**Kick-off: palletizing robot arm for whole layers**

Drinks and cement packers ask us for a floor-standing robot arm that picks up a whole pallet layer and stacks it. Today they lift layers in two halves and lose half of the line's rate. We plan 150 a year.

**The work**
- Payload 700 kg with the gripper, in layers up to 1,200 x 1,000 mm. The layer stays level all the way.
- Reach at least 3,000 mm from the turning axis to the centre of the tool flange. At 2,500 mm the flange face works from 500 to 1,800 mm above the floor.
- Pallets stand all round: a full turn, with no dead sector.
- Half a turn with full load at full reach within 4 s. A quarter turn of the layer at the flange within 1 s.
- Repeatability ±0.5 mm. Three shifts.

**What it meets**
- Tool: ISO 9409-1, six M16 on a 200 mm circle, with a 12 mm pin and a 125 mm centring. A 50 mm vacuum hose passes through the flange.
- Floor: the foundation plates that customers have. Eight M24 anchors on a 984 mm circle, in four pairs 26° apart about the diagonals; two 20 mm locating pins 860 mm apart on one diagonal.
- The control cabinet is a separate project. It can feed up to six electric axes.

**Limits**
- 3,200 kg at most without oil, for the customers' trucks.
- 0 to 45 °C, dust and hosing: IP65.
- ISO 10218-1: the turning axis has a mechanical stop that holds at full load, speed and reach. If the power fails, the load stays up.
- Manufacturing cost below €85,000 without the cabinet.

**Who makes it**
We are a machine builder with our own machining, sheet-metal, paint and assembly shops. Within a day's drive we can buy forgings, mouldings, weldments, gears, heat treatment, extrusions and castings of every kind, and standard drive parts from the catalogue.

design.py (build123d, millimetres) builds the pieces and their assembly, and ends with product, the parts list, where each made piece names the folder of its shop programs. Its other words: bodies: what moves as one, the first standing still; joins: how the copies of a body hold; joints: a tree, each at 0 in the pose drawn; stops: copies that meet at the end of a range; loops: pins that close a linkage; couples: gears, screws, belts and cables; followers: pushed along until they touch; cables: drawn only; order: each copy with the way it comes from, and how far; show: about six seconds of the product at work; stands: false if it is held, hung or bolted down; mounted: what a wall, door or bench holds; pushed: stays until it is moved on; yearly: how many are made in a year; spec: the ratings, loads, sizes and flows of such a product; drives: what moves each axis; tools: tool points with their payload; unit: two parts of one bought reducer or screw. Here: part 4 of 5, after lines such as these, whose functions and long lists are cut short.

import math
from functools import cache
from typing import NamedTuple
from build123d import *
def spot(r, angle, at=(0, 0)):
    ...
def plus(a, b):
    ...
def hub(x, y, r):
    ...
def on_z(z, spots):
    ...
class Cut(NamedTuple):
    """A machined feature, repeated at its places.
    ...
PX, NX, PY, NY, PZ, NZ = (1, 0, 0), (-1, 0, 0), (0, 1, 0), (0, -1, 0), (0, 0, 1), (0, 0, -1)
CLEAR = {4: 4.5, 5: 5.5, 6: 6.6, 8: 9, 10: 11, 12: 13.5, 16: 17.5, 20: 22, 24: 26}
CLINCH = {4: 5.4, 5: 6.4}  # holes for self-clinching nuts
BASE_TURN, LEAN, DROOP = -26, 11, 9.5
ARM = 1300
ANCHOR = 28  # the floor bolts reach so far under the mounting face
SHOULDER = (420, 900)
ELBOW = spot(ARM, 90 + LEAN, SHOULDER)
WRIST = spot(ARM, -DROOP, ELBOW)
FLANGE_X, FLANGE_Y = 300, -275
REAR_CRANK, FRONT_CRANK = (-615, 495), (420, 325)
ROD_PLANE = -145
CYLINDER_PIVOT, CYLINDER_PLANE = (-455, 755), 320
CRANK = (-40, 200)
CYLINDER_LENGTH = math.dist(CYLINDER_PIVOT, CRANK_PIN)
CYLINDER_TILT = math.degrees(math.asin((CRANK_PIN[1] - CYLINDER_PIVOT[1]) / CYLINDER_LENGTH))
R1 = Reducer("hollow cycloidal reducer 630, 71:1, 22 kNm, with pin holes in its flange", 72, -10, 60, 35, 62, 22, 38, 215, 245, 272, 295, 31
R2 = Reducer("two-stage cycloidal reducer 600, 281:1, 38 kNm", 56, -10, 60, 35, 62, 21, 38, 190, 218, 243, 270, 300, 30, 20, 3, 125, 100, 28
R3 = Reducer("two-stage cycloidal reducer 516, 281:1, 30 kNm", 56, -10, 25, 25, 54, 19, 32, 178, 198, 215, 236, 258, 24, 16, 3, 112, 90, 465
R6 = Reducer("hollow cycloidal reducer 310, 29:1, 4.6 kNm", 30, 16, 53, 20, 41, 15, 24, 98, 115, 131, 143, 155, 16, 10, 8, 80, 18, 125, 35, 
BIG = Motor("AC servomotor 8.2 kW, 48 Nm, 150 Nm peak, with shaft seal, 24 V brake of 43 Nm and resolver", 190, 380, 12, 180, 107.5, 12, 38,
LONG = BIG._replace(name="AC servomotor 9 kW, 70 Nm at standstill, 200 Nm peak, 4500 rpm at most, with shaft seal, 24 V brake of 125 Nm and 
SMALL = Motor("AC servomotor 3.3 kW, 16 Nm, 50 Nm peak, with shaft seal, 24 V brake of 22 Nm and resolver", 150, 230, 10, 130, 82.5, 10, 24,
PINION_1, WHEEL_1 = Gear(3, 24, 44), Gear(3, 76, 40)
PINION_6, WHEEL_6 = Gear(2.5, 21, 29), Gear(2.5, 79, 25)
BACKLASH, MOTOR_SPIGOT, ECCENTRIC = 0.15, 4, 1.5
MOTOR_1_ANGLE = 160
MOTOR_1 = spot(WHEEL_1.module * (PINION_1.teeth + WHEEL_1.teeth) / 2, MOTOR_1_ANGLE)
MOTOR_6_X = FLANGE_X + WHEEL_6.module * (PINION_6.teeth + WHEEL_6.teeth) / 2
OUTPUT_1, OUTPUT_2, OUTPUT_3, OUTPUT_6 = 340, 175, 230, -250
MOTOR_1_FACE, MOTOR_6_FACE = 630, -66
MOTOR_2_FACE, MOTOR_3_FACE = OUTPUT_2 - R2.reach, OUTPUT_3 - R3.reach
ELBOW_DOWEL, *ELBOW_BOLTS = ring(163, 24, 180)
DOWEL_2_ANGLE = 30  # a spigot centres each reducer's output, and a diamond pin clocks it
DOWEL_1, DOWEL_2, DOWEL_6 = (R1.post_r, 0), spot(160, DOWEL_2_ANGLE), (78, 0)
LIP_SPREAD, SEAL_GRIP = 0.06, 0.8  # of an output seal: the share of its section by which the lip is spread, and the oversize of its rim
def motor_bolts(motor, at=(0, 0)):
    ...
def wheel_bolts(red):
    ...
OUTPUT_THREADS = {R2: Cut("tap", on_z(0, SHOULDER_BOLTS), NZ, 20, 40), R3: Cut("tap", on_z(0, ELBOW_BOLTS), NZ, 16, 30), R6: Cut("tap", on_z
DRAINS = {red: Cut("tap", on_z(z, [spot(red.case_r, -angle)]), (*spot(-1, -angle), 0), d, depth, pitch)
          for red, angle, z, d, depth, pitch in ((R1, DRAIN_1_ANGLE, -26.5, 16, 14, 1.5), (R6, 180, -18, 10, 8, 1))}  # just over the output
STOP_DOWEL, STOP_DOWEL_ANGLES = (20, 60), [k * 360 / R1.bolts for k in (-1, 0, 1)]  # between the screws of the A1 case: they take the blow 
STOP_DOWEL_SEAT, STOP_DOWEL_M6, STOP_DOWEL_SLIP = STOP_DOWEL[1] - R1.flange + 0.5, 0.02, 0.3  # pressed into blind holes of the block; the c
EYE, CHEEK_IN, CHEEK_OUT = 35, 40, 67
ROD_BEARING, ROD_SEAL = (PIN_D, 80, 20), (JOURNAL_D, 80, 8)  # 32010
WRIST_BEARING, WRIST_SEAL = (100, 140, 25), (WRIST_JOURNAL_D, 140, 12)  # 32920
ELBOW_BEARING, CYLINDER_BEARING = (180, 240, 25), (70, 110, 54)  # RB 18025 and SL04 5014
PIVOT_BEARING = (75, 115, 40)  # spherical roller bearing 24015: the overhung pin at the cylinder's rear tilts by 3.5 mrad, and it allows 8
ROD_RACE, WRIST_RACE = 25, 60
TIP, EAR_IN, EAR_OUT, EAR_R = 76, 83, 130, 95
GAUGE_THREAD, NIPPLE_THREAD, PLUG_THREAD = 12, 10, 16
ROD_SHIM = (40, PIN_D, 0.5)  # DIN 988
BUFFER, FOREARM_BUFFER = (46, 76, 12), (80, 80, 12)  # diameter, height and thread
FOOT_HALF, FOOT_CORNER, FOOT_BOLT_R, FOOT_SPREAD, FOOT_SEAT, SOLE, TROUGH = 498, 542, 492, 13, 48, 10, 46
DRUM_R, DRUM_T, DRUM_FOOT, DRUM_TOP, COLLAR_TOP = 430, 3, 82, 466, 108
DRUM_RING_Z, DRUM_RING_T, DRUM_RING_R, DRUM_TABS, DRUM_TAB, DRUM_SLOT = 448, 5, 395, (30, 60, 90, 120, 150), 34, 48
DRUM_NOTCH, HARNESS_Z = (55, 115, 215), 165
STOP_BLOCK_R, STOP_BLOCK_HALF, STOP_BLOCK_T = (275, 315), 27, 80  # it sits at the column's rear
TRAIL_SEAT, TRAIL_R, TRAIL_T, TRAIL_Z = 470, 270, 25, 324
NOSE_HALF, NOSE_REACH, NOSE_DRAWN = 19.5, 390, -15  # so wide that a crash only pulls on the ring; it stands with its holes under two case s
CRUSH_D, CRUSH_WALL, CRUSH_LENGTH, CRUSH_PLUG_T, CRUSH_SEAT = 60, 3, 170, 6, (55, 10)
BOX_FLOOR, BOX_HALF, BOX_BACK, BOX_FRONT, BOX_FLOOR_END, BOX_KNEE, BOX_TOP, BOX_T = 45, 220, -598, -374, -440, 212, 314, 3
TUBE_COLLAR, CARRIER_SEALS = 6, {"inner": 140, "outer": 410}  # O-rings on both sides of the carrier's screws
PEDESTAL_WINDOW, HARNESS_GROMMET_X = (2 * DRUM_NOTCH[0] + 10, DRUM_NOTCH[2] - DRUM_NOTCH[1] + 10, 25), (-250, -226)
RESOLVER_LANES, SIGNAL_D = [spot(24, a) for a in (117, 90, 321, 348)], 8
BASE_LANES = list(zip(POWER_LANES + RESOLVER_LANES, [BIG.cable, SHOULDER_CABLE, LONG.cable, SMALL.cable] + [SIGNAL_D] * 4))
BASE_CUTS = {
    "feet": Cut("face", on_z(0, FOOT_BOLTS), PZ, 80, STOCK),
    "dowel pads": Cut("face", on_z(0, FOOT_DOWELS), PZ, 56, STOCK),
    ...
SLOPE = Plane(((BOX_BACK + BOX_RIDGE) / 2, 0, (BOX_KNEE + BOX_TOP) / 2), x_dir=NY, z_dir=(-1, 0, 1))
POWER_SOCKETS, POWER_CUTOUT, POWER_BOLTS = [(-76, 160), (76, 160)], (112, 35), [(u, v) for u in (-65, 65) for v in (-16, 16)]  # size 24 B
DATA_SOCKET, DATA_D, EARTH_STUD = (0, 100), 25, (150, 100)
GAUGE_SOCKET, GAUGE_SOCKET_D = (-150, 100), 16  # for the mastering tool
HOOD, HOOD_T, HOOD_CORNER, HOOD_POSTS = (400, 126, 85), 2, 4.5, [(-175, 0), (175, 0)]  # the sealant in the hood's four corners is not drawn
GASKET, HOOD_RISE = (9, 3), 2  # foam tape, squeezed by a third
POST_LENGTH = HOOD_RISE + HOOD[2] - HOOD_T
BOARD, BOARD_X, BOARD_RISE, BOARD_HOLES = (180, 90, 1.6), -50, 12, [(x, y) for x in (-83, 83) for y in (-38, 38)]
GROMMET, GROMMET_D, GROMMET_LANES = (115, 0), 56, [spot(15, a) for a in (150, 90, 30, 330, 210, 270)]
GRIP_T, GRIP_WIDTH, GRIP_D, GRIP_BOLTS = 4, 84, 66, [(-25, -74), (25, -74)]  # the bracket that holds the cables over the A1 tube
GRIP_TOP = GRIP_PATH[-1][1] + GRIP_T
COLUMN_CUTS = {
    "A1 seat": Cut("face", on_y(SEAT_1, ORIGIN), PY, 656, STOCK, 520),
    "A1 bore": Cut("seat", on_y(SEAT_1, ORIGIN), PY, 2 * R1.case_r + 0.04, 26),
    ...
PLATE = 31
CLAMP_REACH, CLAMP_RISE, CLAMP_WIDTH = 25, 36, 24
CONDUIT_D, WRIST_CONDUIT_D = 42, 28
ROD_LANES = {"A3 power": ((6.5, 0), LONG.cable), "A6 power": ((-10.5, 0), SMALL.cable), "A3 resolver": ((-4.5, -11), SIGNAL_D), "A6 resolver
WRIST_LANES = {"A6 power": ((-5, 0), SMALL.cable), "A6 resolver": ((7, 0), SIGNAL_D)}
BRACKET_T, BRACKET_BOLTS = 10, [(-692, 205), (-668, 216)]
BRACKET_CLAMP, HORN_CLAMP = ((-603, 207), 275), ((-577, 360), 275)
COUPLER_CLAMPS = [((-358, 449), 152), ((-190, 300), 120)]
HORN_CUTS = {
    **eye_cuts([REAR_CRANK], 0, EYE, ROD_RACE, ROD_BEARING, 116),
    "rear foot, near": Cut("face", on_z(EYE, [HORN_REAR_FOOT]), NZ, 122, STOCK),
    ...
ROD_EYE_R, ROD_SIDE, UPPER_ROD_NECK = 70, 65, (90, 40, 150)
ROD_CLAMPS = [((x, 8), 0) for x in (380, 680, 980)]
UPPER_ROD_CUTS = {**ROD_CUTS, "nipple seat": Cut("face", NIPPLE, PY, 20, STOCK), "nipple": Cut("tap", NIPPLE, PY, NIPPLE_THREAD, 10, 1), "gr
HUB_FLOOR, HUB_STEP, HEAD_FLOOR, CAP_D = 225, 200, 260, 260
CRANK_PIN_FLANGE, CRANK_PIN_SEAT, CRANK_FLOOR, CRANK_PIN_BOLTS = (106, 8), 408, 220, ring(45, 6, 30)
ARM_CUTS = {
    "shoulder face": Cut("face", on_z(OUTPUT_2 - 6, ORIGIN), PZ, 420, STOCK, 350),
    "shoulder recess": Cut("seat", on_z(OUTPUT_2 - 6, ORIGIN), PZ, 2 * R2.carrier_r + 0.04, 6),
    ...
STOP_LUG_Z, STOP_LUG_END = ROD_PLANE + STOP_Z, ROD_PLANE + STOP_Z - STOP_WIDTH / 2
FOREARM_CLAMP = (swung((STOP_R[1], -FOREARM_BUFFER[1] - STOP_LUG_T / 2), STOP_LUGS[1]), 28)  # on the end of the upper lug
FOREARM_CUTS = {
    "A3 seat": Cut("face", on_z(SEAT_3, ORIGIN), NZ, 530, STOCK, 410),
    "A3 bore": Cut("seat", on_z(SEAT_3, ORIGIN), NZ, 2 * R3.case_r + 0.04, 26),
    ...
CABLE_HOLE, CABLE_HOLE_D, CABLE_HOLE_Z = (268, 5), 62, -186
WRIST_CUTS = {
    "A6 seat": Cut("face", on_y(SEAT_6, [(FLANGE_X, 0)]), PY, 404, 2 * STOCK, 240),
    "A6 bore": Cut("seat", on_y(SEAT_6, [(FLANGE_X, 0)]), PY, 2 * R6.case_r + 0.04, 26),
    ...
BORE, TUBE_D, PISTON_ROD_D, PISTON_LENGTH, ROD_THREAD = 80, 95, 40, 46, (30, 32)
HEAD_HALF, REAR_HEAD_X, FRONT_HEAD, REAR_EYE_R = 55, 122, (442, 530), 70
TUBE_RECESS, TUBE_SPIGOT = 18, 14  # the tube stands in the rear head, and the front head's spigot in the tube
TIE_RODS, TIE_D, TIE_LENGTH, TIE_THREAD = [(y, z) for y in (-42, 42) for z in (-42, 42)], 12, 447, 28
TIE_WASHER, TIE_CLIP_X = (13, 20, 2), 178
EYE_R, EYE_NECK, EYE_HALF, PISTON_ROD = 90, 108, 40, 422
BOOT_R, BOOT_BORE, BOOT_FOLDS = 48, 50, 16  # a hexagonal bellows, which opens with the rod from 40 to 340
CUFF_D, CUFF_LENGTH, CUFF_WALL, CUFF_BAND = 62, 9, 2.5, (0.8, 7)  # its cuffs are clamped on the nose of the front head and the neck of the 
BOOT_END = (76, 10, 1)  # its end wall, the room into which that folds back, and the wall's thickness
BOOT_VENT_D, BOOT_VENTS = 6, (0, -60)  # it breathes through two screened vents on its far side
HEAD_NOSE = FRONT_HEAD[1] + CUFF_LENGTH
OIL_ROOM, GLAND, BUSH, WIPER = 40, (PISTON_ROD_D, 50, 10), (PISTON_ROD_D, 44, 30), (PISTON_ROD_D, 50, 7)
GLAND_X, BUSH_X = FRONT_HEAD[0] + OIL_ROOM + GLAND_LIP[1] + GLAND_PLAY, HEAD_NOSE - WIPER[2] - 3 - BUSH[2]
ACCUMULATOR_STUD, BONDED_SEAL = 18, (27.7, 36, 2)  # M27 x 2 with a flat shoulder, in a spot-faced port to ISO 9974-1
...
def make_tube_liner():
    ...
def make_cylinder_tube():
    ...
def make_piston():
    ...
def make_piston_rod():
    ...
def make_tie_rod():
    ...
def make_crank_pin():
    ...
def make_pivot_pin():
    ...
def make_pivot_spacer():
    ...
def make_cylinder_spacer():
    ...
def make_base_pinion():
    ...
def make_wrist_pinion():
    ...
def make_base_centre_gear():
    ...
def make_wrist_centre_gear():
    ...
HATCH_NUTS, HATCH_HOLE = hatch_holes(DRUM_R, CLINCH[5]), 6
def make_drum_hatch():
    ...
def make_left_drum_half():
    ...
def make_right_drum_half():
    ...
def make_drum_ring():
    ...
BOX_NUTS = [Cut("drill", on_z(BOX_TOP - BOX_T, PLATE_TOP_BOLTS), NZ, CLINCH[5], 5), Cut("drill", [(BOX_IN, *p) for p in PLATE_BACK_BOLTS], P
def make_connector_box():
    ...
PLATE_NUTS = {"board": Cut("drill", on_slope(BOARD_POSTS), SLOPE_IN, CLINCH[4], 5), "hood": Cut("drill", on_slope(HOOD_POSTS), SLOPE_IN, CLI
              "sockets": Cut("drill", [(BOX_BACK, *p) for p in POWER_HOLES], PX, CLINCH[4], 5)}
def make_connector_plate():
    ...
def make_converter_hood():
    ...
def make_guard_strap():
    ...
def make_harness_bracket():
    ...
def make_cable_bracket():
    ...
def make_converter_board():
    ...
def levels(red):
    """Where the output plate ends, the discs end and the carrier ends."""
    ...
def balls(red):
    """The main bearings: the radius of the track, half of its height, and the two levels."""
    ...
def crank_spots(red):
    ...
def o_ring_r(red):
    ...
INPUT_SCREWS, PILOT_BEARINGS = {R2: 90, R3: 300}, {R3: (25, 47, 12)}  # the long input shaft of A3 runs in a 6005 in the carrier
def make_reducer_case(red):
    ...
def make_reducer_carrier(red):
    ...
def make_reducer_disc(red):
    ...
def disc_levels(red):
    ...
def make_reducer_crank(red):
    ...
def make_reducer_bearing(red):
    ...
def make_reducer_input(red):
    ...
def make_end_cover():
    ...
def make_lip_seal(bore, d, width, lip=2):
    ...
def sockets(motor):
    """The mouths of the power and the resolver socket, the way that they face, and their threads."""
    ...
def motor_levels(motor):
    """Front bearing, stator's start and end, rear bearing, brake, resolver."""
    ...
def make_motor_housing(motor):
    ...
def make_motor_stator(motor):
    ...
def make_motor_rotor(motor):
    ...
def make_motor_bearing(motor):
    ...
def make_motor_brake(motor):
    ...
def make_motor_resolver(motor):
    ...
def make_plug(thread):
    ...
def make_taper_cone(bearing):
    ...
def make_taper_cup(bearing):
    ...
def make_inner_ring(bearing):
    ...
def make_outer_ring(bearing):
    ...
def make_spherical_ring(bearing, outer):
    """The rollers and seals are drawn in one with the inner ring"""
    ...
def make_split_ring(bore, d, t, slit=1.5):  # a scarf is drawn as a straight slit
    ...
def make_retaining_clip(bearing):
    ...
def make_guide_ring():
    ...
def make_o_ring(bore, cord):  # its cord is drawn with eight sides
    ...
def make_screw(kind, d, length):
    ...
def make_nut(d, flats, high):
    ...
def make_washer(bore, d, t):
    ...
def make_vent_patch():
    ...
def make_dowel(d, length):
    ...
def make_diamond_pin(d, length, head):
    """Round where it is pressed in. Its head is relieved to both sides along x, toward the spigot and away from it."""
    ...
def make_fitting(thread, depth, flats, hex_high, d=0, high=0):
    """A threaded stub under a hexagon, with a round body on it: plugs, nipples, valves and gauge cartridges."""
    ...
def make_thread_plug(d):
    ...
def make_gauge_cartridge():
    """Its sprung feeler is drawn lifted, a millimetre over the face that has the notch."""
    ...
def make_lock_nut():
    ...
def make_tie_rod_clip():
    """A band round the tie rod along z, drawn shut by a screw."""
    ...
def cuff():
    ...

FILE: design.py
def make_rod_boot():
    """The bellows with its rear cuff, folded up as far as the eye has come; the inside of its folds is not drawn"""
    with BuildPart() as part:
        for k in range(2 * BOOT_FOLDS + 1):
            with BuildSketch(Plane.XY.offset(CUFF_LENGTH + k * (BOOT_LENGTH - CUFF_LENGTH) / (2 * BOOT_FOLDS))):
                RegularPolygon(BOOT_R if k % 2 else BOOT_R - 3, 6, rotation=30)
        loft(ruled=True)
        add([band(0, BOOT_BORE / 2, 0, BOOT_LENGTH), band(0, BOOT_END[0] / 2, BOOT_LENGTH - BOOT_END[1], BOOT_LENGTH + 1)], mode=Mode.SUBTRACT)
        add(cuff())
        machine(*[Cut("drill", on_z(BOOT_LENGTH - BOOT_END[1] / 2, [spot(BOOT_R, a)]), (*spot(-1, a), 0), BOOT_VENT_D, BOOT_R - BOOT_BORE / 2) for a in BOOT_VENTS])
    return part.part


def make_boot_cuff():
    """The front end of the bellows, which goes with the eye and draws the folds open."""
    with BuildPart() as part:
        add([cuff(), band(CUFF_D / 2 - 0.1, BOOT_END[0] / 2, -BOOT_END[2], 0)])
    return part.part


def make_boot_clamp():
    """A band round a cuff, drawn shut by its pinched ear."""
    r, (thick, width) = CUFF_D / 2 + CUFF_WALL - 0.1, CUFF_BAND
    with BuildPart() as part:
        add(band(r, r + thick, -width / 2, width / 2))
        add(prism(oblong((0, r + 2), 10, 3.6, 1), -width / 2, width / 2))
    return part.part


def make_pressure_gauge():
    with BuildPart() as part:
        add(make_fitting(14, 12, 17, 10))
        add(turned([(0, 10), (31, 10, 2), (31, 30), (33, 30), (33, 38, 1.5), (28, 38), (28, 35), (0, 35)]))
        add(prism(outline(hub(5, -7, 2.5), hub(-14, 18, 0.8)), 35, 36))
        add([prism(oblong(spot(24, a), 5, 1, 0, a), 34.6, 35.1) for a in range(-45, 226, 27)], mode=Mode.SUBTRACT)
    return part.part


def make_accumulator():
    d, start, end = ACCUMULATOR
    r = d / 2
    with BuildPart() as part:
        add(domed((0, start, 0), (r, start, 66), (r, end, 66), (0, end, 0)))
        add(turned([(0, -38), (17, -38, 3), (17, -8), (15, -8), (15, start + 5), (0, start + 5)]))
        add(turned([(0, end - 5), (34, end - 5), (34, end + 12, 2), (25, end + 12), (25, BLOCK[0]), (13.5, BLOCK[0]), (13.5, BLOCK[0] + ACCUMULATOR_STUD, 1), (0, BLOCK[0] + ACCUMULATOR_STUD)]))
        add(turned([(0, start + 10), (r - 9, start + 10, 40), (r - 9, end - 10, 40), (6, end - 10), (6, BLOCK[1]), (0, BLOCK[1])]), mode=Mode.SUBTRACT)  # the room inside
    return part.part


@cache
def make_buffer(d, high, stud):
    with BuildPart() as part:
        add(domed((0, 0, 0), (d / 2, 0, 0), (d / 2, high, 5), (0, high, 0)))
        add(band(0, stud / 2, -1.5 * stud, 0))
    return part.part


@cache
def make_harness_clamp(bore):
    """Screwed down at the origin; the harness runs along x. The ring's hinge and catch are not drawn"""
    with BuildPart() as part:
        add(prism(oblong((CLAMP_REACH / 2, 0), CLAMP_REACH + 22, 22, 4), 0, 6))
        add(prism(oblong((CLAMP_REACH, 0), 18, 20, 0), 6, CLAMP_RISE - bore / 2 - 1))
        add(Pos(CLAMP_REACH, 0, CLAMP_RISE) * ALONG_X * band(bore / 2, bore / 2 + 5, -CLAMP_WIDTH / 2, CLAMP_WIDTH / 2))
        add(band(0, CLEAR[8] / 2, 0, 6), mode=Mode.SUBTRACT)
    return part.part


def make_cable_insert(d, lanes):
    """It fills half of the holder in which a conduit ends, and grips each cable."""
    with BuildPart() as part:
        with BuildSketch():
            Circle(d / 2 + 0.3)
            for at, cable in lanes.values():
                with Locations(at):
                    Circle(cable / 2, mode=Mode.SUBTRACT)
        extrude(amount=CLAMP_WIDTH / 4, both=True)
    return part.part


@cache
def make_spacer(d, flats, high):
    with BuildPart() as part:
        add(make_fitting(d, 6, flats, high))
        add(band(0, d / 2, high - 9, high), mode=Mode.SUBTRACT)
    return part.part


@cache
def make_power_socket():
    with BuildPart() as part:
        add(prism(oblong((0, 0), 140, 43, 5), 0, 4))
        add(prism(oblong((0, 0), 120, 40, 6), 4, 29))
        add(prism(oblong((0, 0), POWER_CUTOUT[0] - 2, POWER_CUTOUT[1] - 2, 3), -14, 0))
        add(prism(oblong((0, 0), 112, 33, 3), 12, 29), mode=Mode.SUBTRACT)
        add([band(0, r, 12, 24, (x, y)) for r, row in ((4, (-45, -27, -9)), (1.5, (15, 30, 45))) for x in row for y in (-8, 8)])
        machine(Cut("drill", on_z(4, POWER_BOLTS), NZ, CLEAR[4], 5))
    return part.part


def make_data_socket():
    return turned([(0, -18), (DATA_D / 2, -18, 1), (DATA_D / 2, 0), (16, 0), (16, 4), (11.5, 4), (11.5, 22, 1), (9, 22), (9, 10), (0, 10)])


def make_gauge_socket():
    return turned([(0, -14), (GAUGE_SOCKET_D / 2, -14, 1), (GAUGE_SOCKET_D / 2, 0), (11, 0), (11, 3), (7.5, 3), (7.5, 14, 1), (6, 14), (6, 6), (0, 6)])


def make_grommet(d, sheet, lanes):
    r = d / 2
    with BuildPart() as part:
        add(turned([(0, 4), (r + 4, 4, 1), (r + 4, 0), (r + 0.3, 0), (r + 0.3, -sheet), (r + 2, -sheet), (r, -sheet - 3), (0, -sheet - 3)]))
        add([band(0, cable / 2, -10, 10, at) for at, cable in lanes], mode=Mode.SUBTRACT)
    return part.part


def make_wrist_grommet():
    r = CABLE_HOLE_D / 2
    return turned([(r - 5, -26, 1.5), (r + 0.3, -26, 1), (r + 0.3, 0), (r + 6, 0), (r + 6, 4, 1), (r - 5, 4, 2.5)])


def make_harness_grommet():
    """It fills the pedestal's window, half a millimetre tight all round, and grips the eight cables."""
    width, high, r = PEDESTAL_WINDOW
    with BuildPart() as part:
        add(prism(oblong((0, 0), width + 1, high + 1, r + 0.5), *HARNESS_GROMMET_X))
        add([band(0, d / 2, *HARNESS_GROMMET_X, (y, -x)) for (x, y), d in BASE_LANES], mode=Mode.SUBTRACT)
    return part.part


def make_hood_gasket():
    (length, width, _), (tape, t) = HOOD, GASKET
    with BuildPart() as part:
        with BuildSketch():
            Rectangle(length, width)
            Rectangle(length - 2 * tape, width - 2 * tape, mode=Mode.SUBTRACT)
        extrude(amount=t)
    return part.part


def make_piston_seal():
    with BuildPart() as part:
        add([band(r, BORE / 2, z0, z1) for r, z0, z1 in PISTON_GROOVES])
    return part.part


@cache
def make_clinch_nut(d):
    r = {4: 7.9, 5: 8.7}[d] / 2
    return turned([(d / 2, -0.9), (CLINCH[d] / 2, -0.9), (CLINCH[d] / 2, 0), (r, 0), (r, 2), (d / 2, 2)])


# ---- Where the links stand
def frame(at=(0, 0), angle=0, across=0):
    return FLOOR * Pos(at[0], -across, at[1]) * Rot(0, -angle, 0) * Rot(90, 0, 0)


def up(z):
    return Pos(0, 0, z)


def facing(where, places, way):
    """Places on a link, each with its z along the way."""
    return [where * Plane(p, z_dir=way).location for p in places]


def mouths(where, cut, rise=0):
    """The mouths of a link's holes, each with its z out of the hole."""
    return [at * up(rise) for at in facing(where, cut.places, -Vector(cut.into))]


def mouths_of(where, cuts, kind, rise=0):
    return [at for name, cut in cuts.items() if name.startswith(kind) for at in mouths(where, cut, rise)]


def behind(cut):
    """The inner mouths of holes in the sheet of connector box and drum."""
    return [at * OVER * up(BOX_T) for at in mouths(BASE, cut)]


def both_sides(frames, z):
    return [at * side * up(z) for at in frames for side in (Pos(), OVER)]


OVER, FLOOR = Rot(180, 0, 0), up(ANCHOR)
BASE, COLUMN = FLOOR * Rot(0, 0, BASE_TURN), frame()
LOWER_ARM, FOREARM, BOWL = frame(SHOULDER, 90 + LEAN), frame(ELBOW, -DROOP), frame(WRIST)
HORN, COUPLER = frame(SHOULDER, 0, ROD_PLANE), frame(ELBOW, 0, ROD_PLANE)
REAR_ROD, UPPER_ROD = frame(plus(SHOULDER, REAR_CRANK), 90 + LEAN, ROD_PLANE), frame(plus(ELBOW, FRONT_CRANK), -DROOP, ROD_PLANE) * OVER
PIVOTS = [rod * end for rod in (REAR_ROD, UPPER_ROD) for end in (Pos(), Pos(ARM, 0) * Rot(0, 0, 180))]
CYLINDER = frame(CYLINDER_PIVOT, CYLINDER_TILT, CYLINDER_PLANE)
ROD_EYE, BARREL = CYLINDER * Pos(CYLINDER_LENGTH, 0), CYLINDER * ALONG_X
PISTON_AT, BOOT_LENGTH = CYLINDER_LENGTH - EYE_NECK - PISTON_ROD, CYLINDER_LENGTH - EYE_NECK - FRONT_HEAD[1]
SLOPE_AT = BASE * SLOPE.location
BOARD_AT = SLOPE_AT * Pos(BOARD_X, 0, BOARD_RISE)

HAND = BOWL * Pos(FLANGE_X, OUTPUT_6) * UPRIGHT
CASES = {R1: FLOOR * up(OUTPUT_1) * OVER, R2: frame(SHOULDER, 0, OUTPUT_2), R3: FOREARM * up(OUTPUT_3), R6: HAND * OVER}
CARRIERS = {R1: BASE * up(OUTPUT_1) * OVER, R2: LOWER_ARM * up(OUTPUT_2), R3: LOWER_ARM * Pos(ARM, 0, OUTPUT_3), R6: CASES[R6]}
INPUTS = {**CASES, R1: Rot(0, 0, MOTOR_1_ANGLE) * CASES[R1]}
WHEELS = {red: INPUTS[red] * OVER * up(red.reach - WHEEL_PILOT[red]) for red in (R1, R6)}
MOTORS = [FLOOR * Pos(*MOTOR_1, MOTOR_1_FACE) * Rot(0, 0, -90), frame(SHOULDER, 0, MOTOR_2_FACE) * OVER, FOREARM * up(MOTOR_3_FACE) * Rot(0, 180, 0)]
ROTORS = [FLOOR * Pos(*MOTOR_1, MOTOR_1_FACE) * Rot(0, 0, MOTOR_1_ANGLE + 180 / PINION_1.teeth), MOTORS[1], MOTORS[2] * Rot(0, 0, 180)]
MOTOR_6 = BOWL * Pos(MOTOR_6_X, MOTOR_6_FACE) * UPRIGHT
PINION_1_AT, PINION_6_AT = ROTORS[0] * up(-BIG.shaft_length - 1), MOTOR_6 * up(-SMALL.shaft_length - 1)
MOTOR_FLANGE_AT = FOREARM * up(ROD_PLANE - EYE) * OVER
CLAMP_RING_AT = COUPLER * up(-EYE) * OVER
CRANK_PIN_AT, PIVOT_PIN_AT = LOWER_ARM * Pos(*CRANK, CRANK_PIN_SEAT), COLUMN * Pos(*CYLINDER_PIVOT, CYLINDER_PLANE + HALF_PIVOT)
BRACKET_AT, CAP_AT = HORN * up(-PLATE - BRACKET_T), CARRIERS[R3]
STOP_BLOCK_AT, GRIP_AT = FLOOR * Rot(0, 0, 180) * up(OUTPUT_1 + R1.front - STOP_BLOCK_T), FLOOR * up(MOTOR_1_FACE)
TRAILING_STOP_AT = FLOOR * Rot(0, 0, NOSE_DRAWN) * up(TRAIL_Z)
CASE_1_ANGLES = [a for k in range(R1.bolts) if abs((a := 360 * (k + 0.5) / R1.bolts) - 180) > STOP_BLOCK_HALF]  # the other four screws also hold the stop block
CRUSH_FEET = mouths_of(BASE, BASE_CUTS, "tube thread")


def clamps_on(link_at, z, spots):
    return [link_at * Pos(*at, z) * Rot(0, 0, angle) * OVER for at, angle in spots]


def clamp_on_lug(link_at, cut):
    """The harness runs across the robot there."""
    out = -Vector(cut.into)
    return link_at * Plane(cut.places[0], x_dir=Vector(PY).cross(out) * -1, z_dir=out).location


def held(clamp, way):
    """The middle of a holder's ring, with z along the harness."""
    return clamp * Plane((CLAMP_REACH, 0, CLAMP_RISE), x_dir=(0, -way, 0), z_dir=(way, 0, 0)).location


CLAMPS = [*clamps_on(BRACKET_AT, 0, [BRACKET_CLAMP]), *clamps_on(HORN, -PLATE, [HORN_CLAMP]), *clamps_on(REAR_ROD, -ROD_SIDE - 3, ROD_CLAMPS), *clamps_on(COUPLER, -PLATE, COUPLER_CLAMPS),
          MOTOR_FLANGE_AT * Pos(*FLANGE_CLAMP[0], FLANGE_T) * Rot(0, 0, FLANGE_CLAMP[1])]
WRIST_CLAMPS = clamps_on(FOREARM, STOP_LUG_END, [FOREARM_CLAMP]) + [clamp_on_lug(FOREARM, FOREARM_CUTS["loop thread"]), clamp_on_lug(BOWL, WRIST_CUTS["loop thread"])]
RINGS = [held(at, way) for at, way in zip(CLAMPS + WRIST_CLAMPS, (-1, -1, 1, 1, 1, -1, -1, -1, 1, 1, -1))]
POWER_AT = [BASE * Plane((BOX_BACK, *at), x_dir=PY, z_dir=NX).location for at in POWER_SOCKETS]
DATA_AT, EARTH_AT, GAUGE_AT = facing(BASE, [(BOX_BACK, *at) for at in (DATA_SOCKET, EARTH_STUD, GAUGE_SOCKET)], NX)
PLUGS = [[facing(at, [p], way)[0] for p, way, _ in sockets(motor)] for at, motor in zip([*MOTORS, MOTOR_6], (BIG, LONG, LONG, SMALL))]
MOTOR_SETS = {"Base motor": (BIG, MOTORS[:1], ROTORS[:1]), "Arm motor": (LONG, MOTORS[1:], ROTORS[1:]), "Wrist motor": (SMALL, [MOTOR_6], [MOTOR_6])}
AXES = {"A1": R1, "A2": R2, "A3": R3, "A6": R6}
SLEEVES = [at * OVER * up(ROD_RACE) for at in PIVOTS]
WASHER_1, WASHER_6, FLOOR_WASHER, SEAL_WASHER = (13.5, 44, 4), (9, 28, 3), (25, 44, 4), (12.7, 18, 1.5)
INPUT_TIPS = {red: CASES[red] * up(BIG.shaft_length - red.reach + length - 24) for red, length in INPUT_SCREWS.items()}

PLACES = {
    **{f"{axis} cycloid disc": [CARRIERS[red] * Pos(side * ECCENTRIC, 0, z) for z, side in zip(disc_levels(red), (1, -1))] for axis, red in AXES.items()},
    **{f"{axis} main bearing": [CASES[red] * up(z) for z in balls(red)[2]] for axis, red in AXES.items()},
    **{f"{axis} crank shaft": [CARRIERS[red] * Pos(*p) for p in crank_spots(red)] for axis, red in AXES.items()},
    **{f"{axis} pilot bearing": [CARRIERS[red] * up(levels(red)[2] + 1)] * (red in PILOT_BEARINGS) for axis, red in AXES.items()},
    **{f"{name} {part}": places for name, (_, places, _) in MOTOR_SETS.items() for part in ("housing", "stator", "brake", "resolver")},
    **{f"{name} rotor": rotors for name, (*_, rotors) in MOTOR_SETS.items()},
    **{f"{name} bearing": [at * up(motor_levels(motor)[k]) for at in places for k in (0, 3)] for name, (motor, places, _) in MOTOR_SETS.items()},
    "Motor O-ring": [mouths(COLUMN, COLUMN_CUTS[f"{axis} motor O-ring"], -0.75)[0] for axis in ("A1", "A2")],
    "End cover": [CARRIERS[red] * up(-1) for red in INPUT_SCREWS],
    "Base motor plug": PLUGS[0][:1],
    "Power plug": [power for power, _ in PLUGS[1:3]],
    "Signal plug": [signal for _, signal in PLUGS],
    "Small plug": PLUGS[3][:1],
    "Rod pin": [at * up(CHEEK_OUT) for at in PIVOTS],
    "Rod bearing cup": both_sides(PIVOTS, ROD_RACE - ROD_BEARING[2]),
    "Rod bearing cone": both_sides(PIVOTS, ROD_RACE - ROD_BEARING[2]),
    "Rod pin sleeve": SLEEVES,
    "Rod shim": [at * OVER * up(-PIN_END) for at in PIVOTS],
    "Pin cover": [at * up(SLEEVE_LENGTH) for at in SLEEVES],
    "Rod pivot seal": both_sides(PIVOTS, ROD_RACE + 1),
    "Wrist bearing cup": both_sides([BOWL], WRIST_RACE - WRIST_BEARING[2]),
    "Wrist bearing cone": both_sides([BOWL], WRIST_RACE - WRIST_BEARING[2]),
    "Wrist sleeve": both_sides([BOWL], WRIST_RACE),
    "Wrist pivot seal": both_sides([BOWL], WRIST_RACE + 2),
    "Wrist retainer": [BOWL * up(EAR_OUT + COLLAR_NIP)],
    "Retaining clip": [ROD_EYE * up(HALF_RACE)],
    "Pivot clip": [CYLINDER * up(HALF_PIVOT)],
    "Cylinder spacer": both_sides([ROD_EYE], HALF_RACE),
    "Tie rod": [CYLINDER * Pos(REAR_HEAD_X - 22, *p) * ALONG_X for p in TIE_RODS],
    "Tie washer": [CYLINDER * Pos(FRONT_HEAD[1], *p) * ALONG_X for p in TIE_RODS],
    "Boot clamp": [BARREL * up(FRONT_HEAD[1] + z + CUFF_LENGTH / 2) * Rot(0, 0, 180) for z in (0, BOOT_LENGTH)],
    "Tie nut": [CYLINDER * Pos(FRONT_HEAD[1] + TIE_WASHER[2], *p) * ALONG_X for p in TIE_RODS],
    "Test coupling": [mouths(CYLINDER, BLOCK_CUTS[f"fitting {k}"])[0] for k in (2, 3)],
    "Buffer": mouths_of(COLUMN, COLUMN_CUTS, "buffer thread"),
    "Forearm buffer": mouths_of(FOREARM, FOREARM_CUTS, "buffer thread") + mouths_of(LOWER_ARM, ARM_CUTS, "buffer thread"),
    "Crush tube": [at * up(CRUSH_PLUG_T) for at in CRUSH_FEET],
    "Crush plug": [plug for at in CRUSH_FEET for plug in (at, at * up(CRUSH_LENGTH + 2 * CRUSH_PLUG_T) * OVER)],
    "Stop dowel": mouths(STOP_BLOCK_AT, STOP_BLOCK_HOLES["dowels"], -STOP_DOWEL_SEAT),
    "Reducer dowel": [BASE * Pos(*DOWEL_1, OUTPUT_1 - 18), LOWER_ARM * Pos(*DOWEL_2, OUTPUT_2 + 18) * Rot(0, 0, DOWEL_2_ANGLE) * OVER],
    "Joint dowel": mouths(COLUMN, COLUMN_CUTS["horn dowels"], -18),
    "Oil plug": [at for link_at, cut in ((COLUMN, COLUMN_CUTS["A1 oil hole"]), (COLUMN, COLUMN_CUTS["A2 oil holes"]), (FOREARM, FOREARM_CUTS["oil holes"]), (BOWL, WRIST_CUTS["oil hole"])) for at in mouths(link_at, cut)],
    "Drain valve": mouths(CASES[R1], DRAINS[R1]),
    "Cap vent": mouths(CAP_AT, CAP_VENT),
    "Drain plug": mouths(CASES[R6], DRAINS[R6]),
    "Gauge cartridge": [mouths(link_at, cuts[f"{axis} gauge"])[0] for link_at, cuts, axis in zip((COLUMN, COLUMN, LOWER_ARM, BOWL), (COLUMN_CUTS, COLUMN_CUTS, ARM_CUTS, WRIST_CUTS), AXES)],
    "Grease nipple": [*mouths(BOWL, WRIST_CUTS["nipples"]), *mouths(UPPER_ROD, UPPER_ROD_CUTS["nipple"])],
    "Eye grease nipple": mouths(CYLINDER, REAR_HEAD_CUTS["nipple"]) + mouths(CRANK_PIN_AT, CRANK_PIN_GREASE[0]),
    "Thread plug": mouths_of(BOWL, WRIST_CUTS, "pad threads"),
    "Arm thread plug": mouths_of(LOWER_ARM, ARM_CUTS, "boss thread"),
    "Forearm thread plug": mouths_of(FOREARM, FOREARM_CUTS, "boss thread"),
    "Harness clamp": CLAMPS,
    "Wrist harness clamp": WRIST_CLAMPS,
    "Cable insert": [RINGS[0] * up(-CLAMP_WIDTH / 4), RINGS[7] * up(CLAMP_WIDTH / 4)],
    "Wrist cable insert": [RINGS[8] * up(-CLAMP_WIDTH / 4), RINGS[10] * up(CLAMP_WIDTH / 4)],
    "Drum ring": [BASE * Rot(0, 0, a) * up(DRUM_RING_Z) for a in (0, 180)],
    "Floor washer": mouths(BASE, BASE_CUTS["floor bolt holes"]),
    "Power socket": POWER_AT,
    "Board spacer": mouths(BASE, PLATE_NUTS["board"]),
    "Hood post": mouths(BASE, PLATE_NUTS["hood"]),
    "Clinch nut M4": behind(PLATE_NUTS["board"]) + behind(PLATE_NUTS["sockets"]),
    "Clinch nut M5": [at for cut in (*BOX_NUTS, PLATE_NUTS["hood"], *HATCH_NUTS) for at in behind(cut)],
}

CAP, BUTTON, HEX = "ISO4762", "ISO7380", "ISO4017"
# The cap screws of the joints are tightened by torque. They are class 12.9, but 10.9 in the aluminium bowl, where they engage two diameters or more and are drawn to 40 kN (those of the retainer to 10 kN).
# The tie rods' class 10 nuts are drawn to 50 kN each, and both ends of the piston rod to 120 kN, more than the oil ever pulls. All get thread locker.
SCREWS = {  # standard, thread, length, and where the heads bear
    "Floor bolt": (HEX, 24, FOOT_SEAT + FLOOR_WASHER[2] + ANCHOR, [at * up(FLOOR_WASHER[2]) for at in PLACES["Floor washer"]]),
    "A1 carrier screw": (CAP, 20, 180, mouths(BASE, BASE_CUTS["reducer threads"], -levels(R1)[2])),
    "A1 case screw": (CAP, R1.bolt, 60, facing(FLOOR, on_z(OUTPUT_1 + R1.front, [spot(R1.bolt_r, a) for a in CASE_1_ANGLES]), NZ)),
    "Stop block screw": (CAP, R1.bolt, 60 + STOP_BLOCK_T, [at * OVER for at in mouths(STOP_BLOCK_AT, STOP_BLOCK_HOLES["screws"], -STOP_BLOCK_T)]),
    "Crush tube screw": (CAP, 12, 35, [at * up(CRUSH_PLUG_LENGTH) for at in CRUSH_FEET]),
    "A1 gear screw": (CAP, 8, 45, facing(WHEELS[R1], on_z(WHEEL_1.width - 9, wheel_bolts(R1)), PZ)),
    "A1 pinion screw": (CAP, BIG.end_screw, 30, [PINION_1_AT * OVER * up(WASHER_1[2])]),
    "Motor screw": (CAP, BIG.bolt, 30, [p for at in MOTORS for p in facing(at, on_z(BIG.flange, motor_bolts(BIG)), PZ)]),
    "A2 case screw": (CAP, R2.bolt, 70, mouths(COLUMN, COLUMN_CUTS["A2 threads"], R2.flange)),
    "A2 input screw": (CAP, LONG.end_screw, INPUT_SCREWS[R2], [INPUT_TIPS[R2]]),
    "A3 input screw": (CAP, LONG.end_screw, INPUT_SCREWS[R3], [INPUT_TIPS[R3] * up(SEAL_WASHER[2])]),
    "Shoulder screw": (CAP, 20, 80, mouths(LOWER_ARM, ARM_CUTS["shoulder seats"])),
    "Short shoulder screw": (CAP, 20, 60, mouths(LOWER_ARM, ARM_CUTS["step seats"])),
    "Horn screw": (CAP, 20, 100, mouths(COLUMN, COLUMN_CUTS["horn threads"], 2 * EYE)),
    "A3 case screw": (CAP, R3.bolt, 50, mouths(FOREARM, FOREARM_CUTS["A3 threads"], R3.flange)),
    "Elbow screw": (CAP, 16, 55, mouths(CARRIERS[R3], OUTPUT_THREADS[R3], HEAD_FLOOR - OUTPUT_3)),
    "Clamp ring screw": (CAP, 8, 25, mouths(CLAMP_RING_AT, CLAMP_RING_HOLES)),
    "Motor flange screw": (CAP, 12, 55, mouths(MOTOR_FLANGE_AT, MOTOR_FLANGE_HOLES["counterbores"], -15)),

    "Rod pin screw": (CAP, 10, 25, [p for at in PLACES["Rod pin"] for p in mouths(at, ROD_PIN_HOLES)]),
    "Sleeve screw": (CAP, 10, 25, [at * up(SLEEVE_FLOOR + SLEEVE_FLOOR_T) for at in SLEEVES]),
    "Retainer screw": (CAP, 10, 30, [p for at in PLACES["Wrist retainer"] for p in mouths(at, RETAINER_HOLES)]),
    "A6 case screw": (CAP, R6.bolt, 45, mouths(BOWL, WRIST_CUTS["A6 threads"], R6.flange)),
    "A6 gear screw": (CAP, 6, 25, facing(WHEELS[R6], on_z(WHEEL_6.width - 7, wheel_bolts(R6)), PZ)),
    "A6 pinion screw": (CAP, SMALL.end_screw, 20, [PINION_6_AT * OVER * up(WASHER_6[2])]),
    "Wrist motor screw": (CAP, SMALL.bolt, 30, mouths(BOWL, WRIST_CUTS["motor threads"], SMALL.flange)),
    "Tool flange screw": (CAP, 10, 30, mouths(CARRIERS[R6], TOOL_HOLES["counterbores"], -11)),
    "Crank pin screw": (CAP, 8, 20, mouths(CRANK_PIN_AT, CRANK_PIN_HOLES)),
    "Pivot screw": (CAP, 16, 240, [PIVOT_PIN_AT * up(PIVOT_PIN[0][1])]),
    "Valve block screw": (CAP, 8, 160, mouths(CYLINDER, BLOCK_CUTS["screw holes, above"])),
    "Strap screw": (CAP, 8, 16, mouths(CYLINDER, REAR_HEAD_CUTS["strap threads"], STRAP_T) + mouths(CYLINDER, BLOCK_CUTS["strap threads"], STRAP_T)),
    "Bracket screw": (CAP, 8, 20, mouths(HORN, HORN_CUTS["bracket threads"], BRACKET_T)),
    "Harness clamp screw": (CAP, 8, 16, [at * up(6) for at in CLAMPS + WRIST_CLAMPS]),
    "Cable bracket screw": (CAP, 8, 16, mouths(COLUMN, COLUMN_CUTS["bracket threads"], GRIP_T)),
    "Drum screw": (BUTTON, 6, 16, mouths_of(BASE, BASE_CUTS, "drum thread", DRUM_T)),
    "Hatch screw": (BUTTON, 5, 10, [at for cut in HATCH_NUTS for at in mouths(BASE, cut, DRUM_T)]),
    "Box screw": (CAP, 8, 16, mouths(BASE, BASE_CUTS["box threads"], BOX_T)),
    "Plate screw": (BUTTON, 5, 10, [at for cut in BOX_NUTS for at in mouths(BASE, cut, BOX_T)]),
    "Hood screw": (BUTTON, 5, 10, mouths(BASE, PLATE_NUTS["hood"], POST_LENGTH + HOOD_T)),
    "Board screw": (CAP, 4, 8, mouths(BASE, PLATE_NUTS["board"], BOARD_RISE + BOARD[2])),
    "Socket screw": (CAP, 4, 10, mouths(BASE, PLATE_NUTS["sockets"], 4)),
    "Earth stud": (HEX, 8, 25, [EARTH_AT * OVER * up(BOX_T)]),
}
PLACES.update({name: places for name, (*_, places) in SCREWS.items()})


def placed(name, piece):
    return [at * piece for at in PLACES[name]]


def screws(name):
    return placed(name, make_screw(*SCREWS[name][:3]))


def output_seal(red):
    """At its free sizes: the carrier spreads its lip, and the case grips its rim."""
    spread = LIP_SPREAD * (red.race_r - red.carrier_r)
    return CASES[red] * up(min(red.nose, 0) - 14) * make_lip_seal(2 * (red.carrier_r - spread), 2 * red.race_r + SEAL_GRIP, 12, 4)


def case_o_ring(red):
    return CASES[red] * up(0.95 - red.front - red.flange) * make_o_ring(2 * o_ring_r(red) - 2.5, 2.5)


def in_shaft_groove(groove, bore, cord):
    return up(sum(groove[1:]) / 2) * make_o_ring(bore, cord)


def in_face_groove(where, cut):
    return mouths(where, cut, cut.depth / 2)[0] * make_o_ring(round(cut.other + 0.6), 3)


if __name__ == "__main__":
    assembly = Compound(children=[
        CASES[R2] * make_reducer_case(R2),  # A2 reducer case-1
        CARRIERS[R2] * make_reducer_carrier(R2),  # A2 reducer carrier-1
        INPUTS[R2] * make_reducer_input(R2),  # A2 reducer input-1
        *placed("A2 cycloid disc", make_reducer_disc(R2)),  # A2 cycloid disc
        *placed("A2 crank shaft", make_reducer_crank(R2)),  # A2 crank shaft
        *placed("A2 main bearing", make_reducer_bearing(R2)),  # A2 main bearing
        output_seal(R2),  # A2 output seal-1
        case_o_ring(R2),  # A2 case O-ring-1
        *screws("A2 case screw"),  # A2 case screw
        *screws("A2 input screw"),  # A2 input screw
        *placed("End cover", make_end_cover()),  # End cover
        LOWER_ARM * make_lower_arm(),  # Lower arm-1
        *screws("Shoulder screw"),  # Shoulder screw
        *screws("Short shoulder screw"),  # Short shoulder screw

        BASE * make_base(),  # Base-1
        *placed("Floor washer", make_washer(*FLOOR_WASHER)),  # Floor washer
        *screws("Floor bolt"),  # Floor bolt
        BASE * make_left_drum_half(),  # Left drum half-1
        BASE * make_right_drum_half(),  # Right drum half-1
        *placed("Drum ring", make_drum_ring()),  # Drum ring
        *screws("Drum screw"),  # Drum screw
        BASE * make_drum_hatch(),  # Drum hatch-1
        *screws("Hatch screw"),  # Hatch screw
        BASE * make_connector_box(),  # Connector box-1
        *screws("Box screw"),  # Box screw
        *placed("Clinch nut M4", make_clinch_nut(4)),  # Clinch nut M4
        *placed("Clinch nut M5", make_clinch_nut(5)),  # Clinch nut M5
        BASE * make_connector_plate(),  # Connector plate-1
        *screws("Plate screw"),  # Plate screw
        *placed("Power socket", make_power_socket()),  # Power socket
        *screws("Socket screw"),  # Socket screw
        DATA_AT * make_data_socket(),  # Data socket-1
        DATA_AT * OVER * up(BOX_T) * make_nut(DATA_D, 30, 5),  # Data socket nut-1
        GAUGE_AT * make_gauge_socket(),  # Gauge socket-1
        GAUGE_AT * OVER * up(BOX_T) * make_nut(GAUGE_SOCKET_D, 19, 4),  # Gauge socket nut-1
        *screws("Earth stud"),  # Earth stud
        EARTH_AT * make_nut(8, 13, 6.8),  # Earth nut-1
        SLOPE_AT * Pos(*GROMMET) * make_grommet(GROMMET_D, BOX_T, [(at, SIGNAL_D) for at in GROMMET_LANES]),  # Grommet-1
        *placed("Board spacer", make_spacer(4, 7, BOARD_RISE)),  # Board spacer
        BOARD_AT * make_converter_board(),  # Converter board-1
        *screws("Board screw"),  # Board screw
        *placed("Hood post", make_spacer(5, 10, POST_LENGTH)),  # Hood post
        SLOPE_AT * make_hood_gasket(),  # Hood gasket-1
        SLOPE_AT * up(HOOD_RISE) * make_converter_hood(),  # Converter hood-1
        *screws("Hood screw"),  # Hood screw

        BASE * up(HARNESS_Z) * Plane.YZ.location * make_harness_grommet(),  # Harness grommet-1
        BASE * up(OUTPUT_1) * make_base_cable_tube(),  # Base cable tube-1
        BASE * up(OUTPUT_1 + TUBE_1[0][1]) * make_tube_liner(),  # Tube liner-1
        GRIP_AT * make_cable_bracket(),  # Cable bracket-1
        *screws("Cable bracket screw"),  # Cable bracket screw
        BASE * up(MOTOR_1_FACE + GRIP_TOP) * make_grommet(GRIP_D, GRIP_T, BASE_LANES),  # Column grommet-1
        BASE * up(OUTPUT_1) * in_shaft_groove(TUBE_GROOVES[R1], 76, 2.5),  # A1 tube O-ring-1
        in_face_groove(BASE, BASE_CUTS["inner O-ring groove"]),  # A1 inner O-ring-1
        in_face_groove(BASE, BASE_CUTS["outer O-ring groove"]),  # A1 outer O-ring-1
        CASES[R1] * make_reducer_case(R1),  # A1 reducer case-1
        CARRIERS[R1] * make_reducer_carrier(R1),  # A1 reducer carrier-1
        INPUTS[R1] * make_reducer_input(R1),  # A1 reducer input-1
        *placed("A1 cycloid disc", make_reducer_disc(R1)),  # A1 cycloid disc
        *placed("A1 main bearing", make_reducer_bearing(R1)),  # A1 main bearing
        output_seal(R1),  # A1 output seal-1
        case_o_ring(R1),  # A1 case O-ring-1
        *screws("A1 carrier screw"),  # A1 carrier screw
        *screws("A1 case screw"),  # A1 case screw
        TRAILING_STOP_AT * make_trailing_stop(),  # Trailing stop-1
        STOP_BLOCK_AT * make_stop_block(),  # Stop block-1
        *screws("Stop block screw"),  # Stop block screw
        *placed("Stop dowel", make_dowel(STOP_DOWEL[0] + STOP_DOWEL_M6, STOP_DOWEL[1])),  # Stop dowel
        *placed("Crush tube", make_crush_tube()),  # Crush tube
        *placed("Crush plug", make_crush_plug()),  # Crush plug
        *screws("Crush tube screw"),  # Crush tube screw
        WHEELS[R1] * make_base_centre_gear(),  # Base centre gear-1
        *screws("A1 gear screw"),  # A1 gear screw
        PINION_1_AT * make_base_pinion(),  # Base pinion-1
        PINION_1_AT * OVER * make_washer(*WASHER_1),  # A1 end washer-1
        *screws("A1 pinion screw"),  # A1 pinion screw
        COLUMN * make_column(),  # Column-1
        FLOOR * up(MOTOR_1_FACE - 11) * make_lip_seal(2 * R1.tube_r, 100, 10),  # A1 tube seal-1
        *placed("Buffer", make_buffer(*BUFFER)),  # Buffer
        *placed("Forearm buffer", make_buffer(*FOREARM_BUFFER)),  # Forearm buffer
        *placed("Reducer dowel", make_diamond_pin(16, 35, 17)),  # Reducer dowel
        *placed("Joint dowel", make_dowel(16, 35)),  # Joint dowel

        *placed("Base motor housing", make_motor_housing(BIG)),  # Base motor housing
        *placed("Base motor stator", make_motor_stator(BIG)),  # Base motor stator
        *placed("Base motor rotor", make_motor_rotor(BIG)),  # Base motor rotor
        *placed("Base motor bearing", make_motor_bearing(BIG)),  # Base motor bearing
        *placed("Base motor brake", make_motor_brake(BIG)),  # Base motor brake
        *placed("Base motor resolver", make_motor_resolver(BIG)),  # Base motor resolver
        *placed("Arm motor housing", make_motor_housing(LONG)),  # Arm motor housing
        *placed("Arm motor stator", make_motor_stator(LONG)),  # Arm motor stator
        *placed("Arm motor rotor", make_motor_rotor(LONG)),  # Arm motor rotor
        *placed("Arm motor bearing", make_motor_bearing(LONG)),  # Arm motor bearing
        *placed("Arm motor brake", make_motor_brake(LONG)),  # Arm motor brake
        *placed("Arm motor resolver", make_motor_resolver(LONG)),  # Arm motor resolver
        *placed("Motor O-ring", make_o_ring(BIG.spigot, 2)),  # Motor O-ring
        *screws("Motor screw"),  # Motor screw
        *placed("Base motor plug", make_plug(BIG.plug)),  # Base motor plug
        *placed("Power plug", make_plug(LONG.plug)),  # Power plug
        *placed("Small plug", make_plug(SMALL.plug)),  # Small plug
        *placed("Signal plug", make_plug(17)),  # Signal plug

        HORN * make_rod_horn(),  # Rod horn-1
        *screws("Horn screw"),  # Horn screw
        COUPLER * make_coupler(),  # Coupler-1
        COUPLER * up(-EYE) * make_outer_ring(ELBOW_BEARING),  # Coupler bearing outer ring-1
        COUPLER * up(-EYE) * make_inner_ring(ELBOW_BEARING),  # Coupler bearing inner ring-1
        CLAMP_RING_AT * make_clamp_ring(),  # Clamp ring-1
        *screws("Clamp ring screw"),  # Clamp ring screw
        REAR_ROD * make_rear_rod(),  # Rear rod-1
        UPPER_ROD * make_upper_rod(),  # Upper rod-1
        *placed("Rod pin", make_rod_pin()),  # Rod pin
        *screws("Rod pin screw"),  # Rod pin screw
        *placed("Rod bearing cup", make_taper_cup(ROD_BEARING)),  # Rod bearing cup
        *placed("Rod bearing cone", make_taper_cone(ROD_BEARING)),  # Rod bearing cone
        *placed("Rod shim", make_washer(*ROD_SHIM)),  # Rod shim
        *placed("Rod pin sleeve", make_rod_sleeve()),  # Rod pin sleeve
        *screws("Sleeve screw"),  # Sleeve screw
        *placed("Pin cover", make_end_cover()),  # Pin cover
        *placed("Rod pivot seal", make_lip_seal(*ROD_SEAL)),  # Rod pivot seal
        BRACKET_AT * make_harness_bracket(),  # Harness bracket-1
        *screws("Bracket screw"),  # Bracket screw
        *placed("Harness clamp", make_harness_clamp(CONDUIT_D)),  # Harness clamp
        *placed("Wrist harness clamp", make_harness_clamp(WRIST_CONDUIT_D)),  # Wrist harness clamp
        *placed("Cable insert", make_cable_insert(CONDUIT_D, ROD_LANES)),  # Cable insert
        *placed("Wrist cable insert", make_cable_insert(WRIST_CONDUIT_D, WRIST_LANES)),  # Wrist cable insert
        mouths(BOWL, WRIST_CUTS["cable hole"])[0] * make_wrist_grommet(),  # Wrist grommet-1
        *screws("Harness clamp screw"),  # Harness clamp screw

        CYLINDER * make_rear_head(),  # Rear head-1
        BARREL * up(REAR_HEAD_X - TUBE_RECESS) * make_cylinder_tube(),  # Cylinder tube-1
        CYLINDER * make_front_head(),  # Front head-1
        *placed("Tie rod", make_tie_rod()),  # Tie rod
        *placed("Tie washer", make_washer(*TIE_WASHER)),  # Tie washer
        *placed("Tie nut", make_nut(TIE_D, 18, 10.8)),  # Tie nut
        CYLINDER * Pos(TIE_CLIP_X, *TIE_RODS[-1]) * ALONG_X * make_tie_rod_clip(),  # Tie rod clip-1
        BARREL * up(SPIGOT_GROOVE[0] + SPIGOT_GROOVE[1] / 2) * make_o_ring(75, 3),  # Tube O-ring-1
        BARREL * up(sum(SPIGOT_GROOVE)) * make_split_ring(*BACK_UP),  # Back-up ring-1
        BARREL * up(GLAND_X) * make_lip_seal(*GLAND),  # Piston rod seal-1
        BARREL * up(BUSH_X) * make_washer(BUSH[0] + 0.02, *BUSH[1:]),  # Guide bush-1
        BARREL * up(HEAD_NOSE - WIPER[2]) * make_lip_seal(*WIPER),  # Wiper-1
        BARREL * up(FRONT_HEAD[1]) * make_rod_boot(),  # Rod boot-1
        BARREL * up(FRONT_HEAD[1] + BOOT_LENGTH) * make_boot_cuff(),  # Boot cuff-1
        *placed("Boot clamp", make_boot_clamp()),  # Boot clamp
        BARREL * up(PISTON_AT - PISTON_LENGTH) * make_piston(),  # Piston-1
        BARREL * up(PISTON_AT - PISTON_LENGTH) * make_piston_seal(),  # Piston seal-1
        BARREL * up(PISTON_AT) * make_piston_rod(),  # Piston rod-1
        ROD_EYE * make_rod_eye(),  # Rod eye-1
        ROD_EYE * up(-HALF_RACE) * make_outer_ring(CYLINDER_BEARING),  # Eye bearing outer ring-1
        ROD_EYE * up(-HALF_RACE) * make_inner_ring(CYLINDER_BEARING),  # Eye bearing inner ring-1
        *placed("Retaining clip", make_retaining_clip(CYLINDER_BEARING)),  # Retaining clip
        *placed("Cylinder spacer", make_cylinder_spacer()),  # Cylinder spacer
        CRANK_PIN_AT * make_crank_pin(),  # Crank pin-1
        *screws("Crank pin screw"),  # Crank pin screw
        PIVOT_PIN_AT * make_pivot_pin(),  # Pivot pin-1
        PIVOT_PIN_AT * up(GUIDE_Z) * make_guide_ring(),  # Pivot guide ring-1
        CYLINDER * up(-HALF_PIVOT) * make_spherical_ring(PIVOT_BEARING, True),  # Pivot bearing outer ring-1
        CYLINDER * up(-HALF_PIVOT) * make_spherical_ring(PIVOT_BEARING, False),  # Pivot bearing inner ring-1
        *placed("Pivot clip", make_retaining_clip(PIVOT_BEARING)),  # Pivot clip
        CYLINDER * OVER * up(HALF_PIVOT) * make_pivot_spacer(),  # Pivot spacer-1
        *screws("Pivot screw"),  # Pivot screw
        CYLINDER * make_valve_block(),  # Valve block-1
        mouths(CYLINDER, BLOCK_CUTS["seal recess"], -0.95)[0] * make_o_ring(15, 2.5),  # Port O-ring-1
        *screws("Valve block screw"),  # Valve block screw
        CYLINDER * Pos(0, ACCUMULATOR_Y) * ALONG_X * make_accumulator(),  # Accumulator-1
        CYLINDER * Pos(BLOCK[0], ACCUMULATOR_Y) * ALONG_X * make_washer(*BONDED_SEAL),  # Bonded seal-1
        CYLINDER * make_guard_strap(),  # Guard strap-1
        *screws("Strap screw"),  # Strap screw
        mouths(CYLINDER, FRONT_HEAD_CUTS["gauge port"])[0] * make_pressure_gauge(),  # Pressure gauge-1
        mouths(CYLINDER, BLOCK_CUTS["fitting 1"])[0] * make_fitting(20, 14, 36, 16, 30, 44),  # Bursting disc-1
        *placed("Test coupling", make_fitting(12, 12, 19, 10, 20, 38)),  # Test coupling
        mouths(CYLINDER, REAR_HEAD_CUTS["breather"])[0] * make_fitting(NIPPLE_THREAD, 8, 17, 8, 22, 36),  # Breather-1

        CASES[R3] * make_reducer_case(R3),  # A3 reducer case-1
        CARRIERS[R3] * make_reducer_carrier(R3),  # A3 reducer carrier-1
        INPUTS[R3] * make_reducer_input(R3),  # A3 reducer input-1
        *placed("A3 cycloid disc", make_reducer_disc(R3)),  # A3 cycloid disc
        *placed("A3 crank shaft", make_reducer_crank(R3)),  # A3 crank shaft
        *placed("A3 main bearing", make_reducer_bearing(R3)),  # A3 main bearing
        *placed("A3 pilot bearing", make_washer(*PILOT_BEARINGS[R3])),  # A3 pilot bearing
        output_seal(R3),  # A3 output seal-1
        case_o_ring(R3),  # A3 case O-ring-1
        *screws("A3 case screw"),  # A3 case screw
        INPUT_TIPS[R3] * make_washer(*SEAL_WASHER),  # A3 seal washer-1
        *screws("A3 input screw"),  # A3 input screw
        *screws("Elbow screw"),  # Elbow screw
        CARRIERS[R3] * Pos(*ELBOW_DOWEL, 30) * OVER * make_diamond_pin(16, 50, 20),  # Elbow dowel-1
        CAP_AT * make_elbow_cap(),  # Elbow cap-1
        CAP_AT * in_shaft_groove(CAP_GROOVE, 255, 3),  # Cap O-ring-1
        *placed("Cap vent", make_vent_patch()),  # Cap vent
        FOREARM * make_forearm(),  # Forearm-1
        MOTOR_FLANGE_AT * make_motor_flange(),  # Motor flange-1
        MOTOR_FLANGE_AT * in_shaft_groove(FLANGE_GROOVE, 96, 2.5),  # Motor flange O-ring-1
        MOTOR_FLANGE_AT * up(-FLANGE_SPIGOT) * make_lip_seal(*INPUT_SEAL),  # A3 input seal-1
        *screws("Motor flange screw"),  # Motor flange screw

        BOWL * make_wrist_pin(),  # Wrist pin-1
        *placed("Wrist bearing cup", make_taper_cup(WRIST_BEARING)),  # Wrist bearing cup
        *placed("Wrist bearing cone", make_taper_cone(WRIST_BEARING)),  # Wrist bearing cone
        BOWL * make_wrist_spacer(),  # Wrist spacer-1
        BOWL * Pos(*COLLAR_DOWEL, EAR_OUT + WRIST_COLLAR[1] - 4.5) * make_dowel(4, 8),  # Collar dowel-1
        BOWL * OVER * up(EAR_OUT) * make_lock_nut(),  # Wrist lock nut-1
        *placed("Wrist sleeve", make_wrist_sleeve()),  # Wrist sleeve
        *placed("Wrist pivot seal", make_lip_seal(*WRIST_SEAL)),  # Wrist pivot seal
        *placed("Wrist retainer", make_wrist_retainer()),  # Wrist retainer
        *screws("Retainer screw"),  # Retainer screw
        CASES[R6] * make_reducer_case(R6),  # A6 reducer case-1
        CARRIERS[R6] * make_reducer_carrier(R6),  # A6 reducer carrier-1
        INPUTS[R6] * make_reducer_input(R6),  # A6 reducer input-1
        *placed("A6 cycloid disc", make_reducer_disc(R6)),  # A6 cycloid disc
        *placed("A6 main bearing", make_reducer_bearing(R6)),  # A6 main bearing
        output_seal(R6),  # A6 output seal-1
        case_o_ring(R6),  # A6 case O-ring-1
        *screws("A6 case screw"),  # A6 case screw
        WHEELS[R6] * make_wrist_centre_gear(),  # Wrist centre gear-1
        *screws("A6 gear screw"),  # A6 gear screw
        PINION_6_AT * make_wrist_pinion(),  # Wrist pinion-1
        PINION_6_AT * OVER * make_washer(*WASHER_6),  # A6 end washer-1
        *screws("A6 pinion screw"),  # A6 pinion screw
        MOTOR_6 * make_motor_housing(SMALL),  # Wrist motor housing-1
        MOTOR_6 * make_motor_stator(SMALL),  # Wrist motor stator-1
        MOTOR_6 * make_motor_rotor(SMALL),  # Wrist motor rotor-1
        *placed("Wrist motor bearing", make_motor_bearing(SMALL)),  # Wrist motor bearing
        MOTOR_6 * make_motor_brake(SMALL),  # Wrist motor brake-1
        MOTOR_6 * make_motor_resolver(SMALL),  # Wrist motor resolver-1
        mouths(BOWL, WRIST_CUTS["motor O-ring"], -0.75)[0] * make_o_ring(SMALL.spigot, 2),  # Wrist motor O-ring-1
        *screws("Wrist motor screw"),  # Wrist motor screw
        HAND * make_wrist_cable_tube(),  # Wrist cable tube-1
        HAND * in_shaft_groove(TUBE_GROOVES[R6], 66, 2.5),  # A6 tube O-ring-1
        HAND * up(MOTOR_6_FACE - OUTPUT_6 - 11) * make_lip_seal(2 * R6.tube_r, 90, 10),  # A6 tube seal-1

        CARRIERS[R6] * make_tool_flange(),  # Tool flange-1
        CARRIERS[R6] * Pos(*DOWEL_6, 17) * OVER * make_diamond_pin(10, 35, 18),  # Tool flange dowel-1
        CARRIERS[R6] * Pos(*TUBE_DOWEL, 1) * make_diamond_pin(4, 10, 11 - TUBE_COLLAR),  # Tube dowel-1
        *screws("Tool flange screw"),  # Tool flange screw
        BOWL * make_wrist_bowl(),  # Wrist bowl-1

        *placed("Oil plug", make_fitting(PLUG_THREAD, 12, 19, 8)),  # Oil plug
        *placed("Drain valve", make_fitting(PLUG_THREAD, 12, 22, 12, 14, 38)),  # Drain valve
        *placed("Drain plug", make_fitting(DRAINS[R6].d, 6, 13, 5)),  # Drain plug
        *placed("Gauge cartridge", make_gauge_cartridge()),  # Gauge cartridge
        *placed("Grease nipple", make_fitting(NIPPLE_THREAD, 7, 14, 8, 15, 22)),  # Grease nipple
        *placed("Eye grease nipple", make_fitting(NIPPLE_THREAD, 7, 11, 5, 6.5, 12)),  # Eye grease nipple
        *placed("Thread plug", make_thread_plug(10)),  # Thread plug
        *placed("Arm thread plug", make_thread_plug(10)),  # Arm thread plug
        *placed("Forearm thread plug", make_thread_plug(8)),  # Forearm thread plug
    ])


# ---- The product
def of(name, *numbers):
    """Copies of a piece: those that are numbered, or all."""
    return [f"{name}-{k}" for k in numbers or range(1, len(PLACES.get(name, [0])) + 1)]


def every(*names):
    return [copy for name in names for copy in of(name)]


def share(name, k, shares):
    """The k-th of equal shares of a piece's copies, from 1."""
    count = len(PLACES[name]) // shares
    return of(name)[(k - 1) * count:k * count]


def point(where, at=(0, 0, 0)):
    return [round(v, 3) for v in (where * Pos(*at)).position]


def way_of(where, way=PZ):
    return [round(v, 6) for v in ((where * Pos(*way)).position - where.position).normalized()]


def thread(male, d, pitch, start, end):
    return {"male": male, "d": d, "pitch": pitch, "from": list(start), "to": list(end)}


def tapped(cut):
    return [thread(False, cut.d, pitch_of(cut), p, Vector(p) + Vector(cut.into) * cut.depth) for p in cut.places]


def stub(d, pitch, length):
    return [thread(True, d, pitch, (0, 0, 0), (0, 0, -length))]


ORANGE, BLACK, STEEL, DARK, RUBBER = "#f26a1b paint", "#1d1f24 paint", "steel", "blackened steel", "black rubber"
# The iron is GJS-500-7, and the 42CrMo4 is bought quenched and tempered; the names below don't give these grades
IRON, ALLOY, C45, CRMO, MILD, LIGHT, GEAR_STEEL = "ductile iron", "aluminium A356", "steel C45", "alloy steel 42CrMo4", "mild steel S235", "aluminium 6061-T6", "case-hardening steel 16MnCr5"
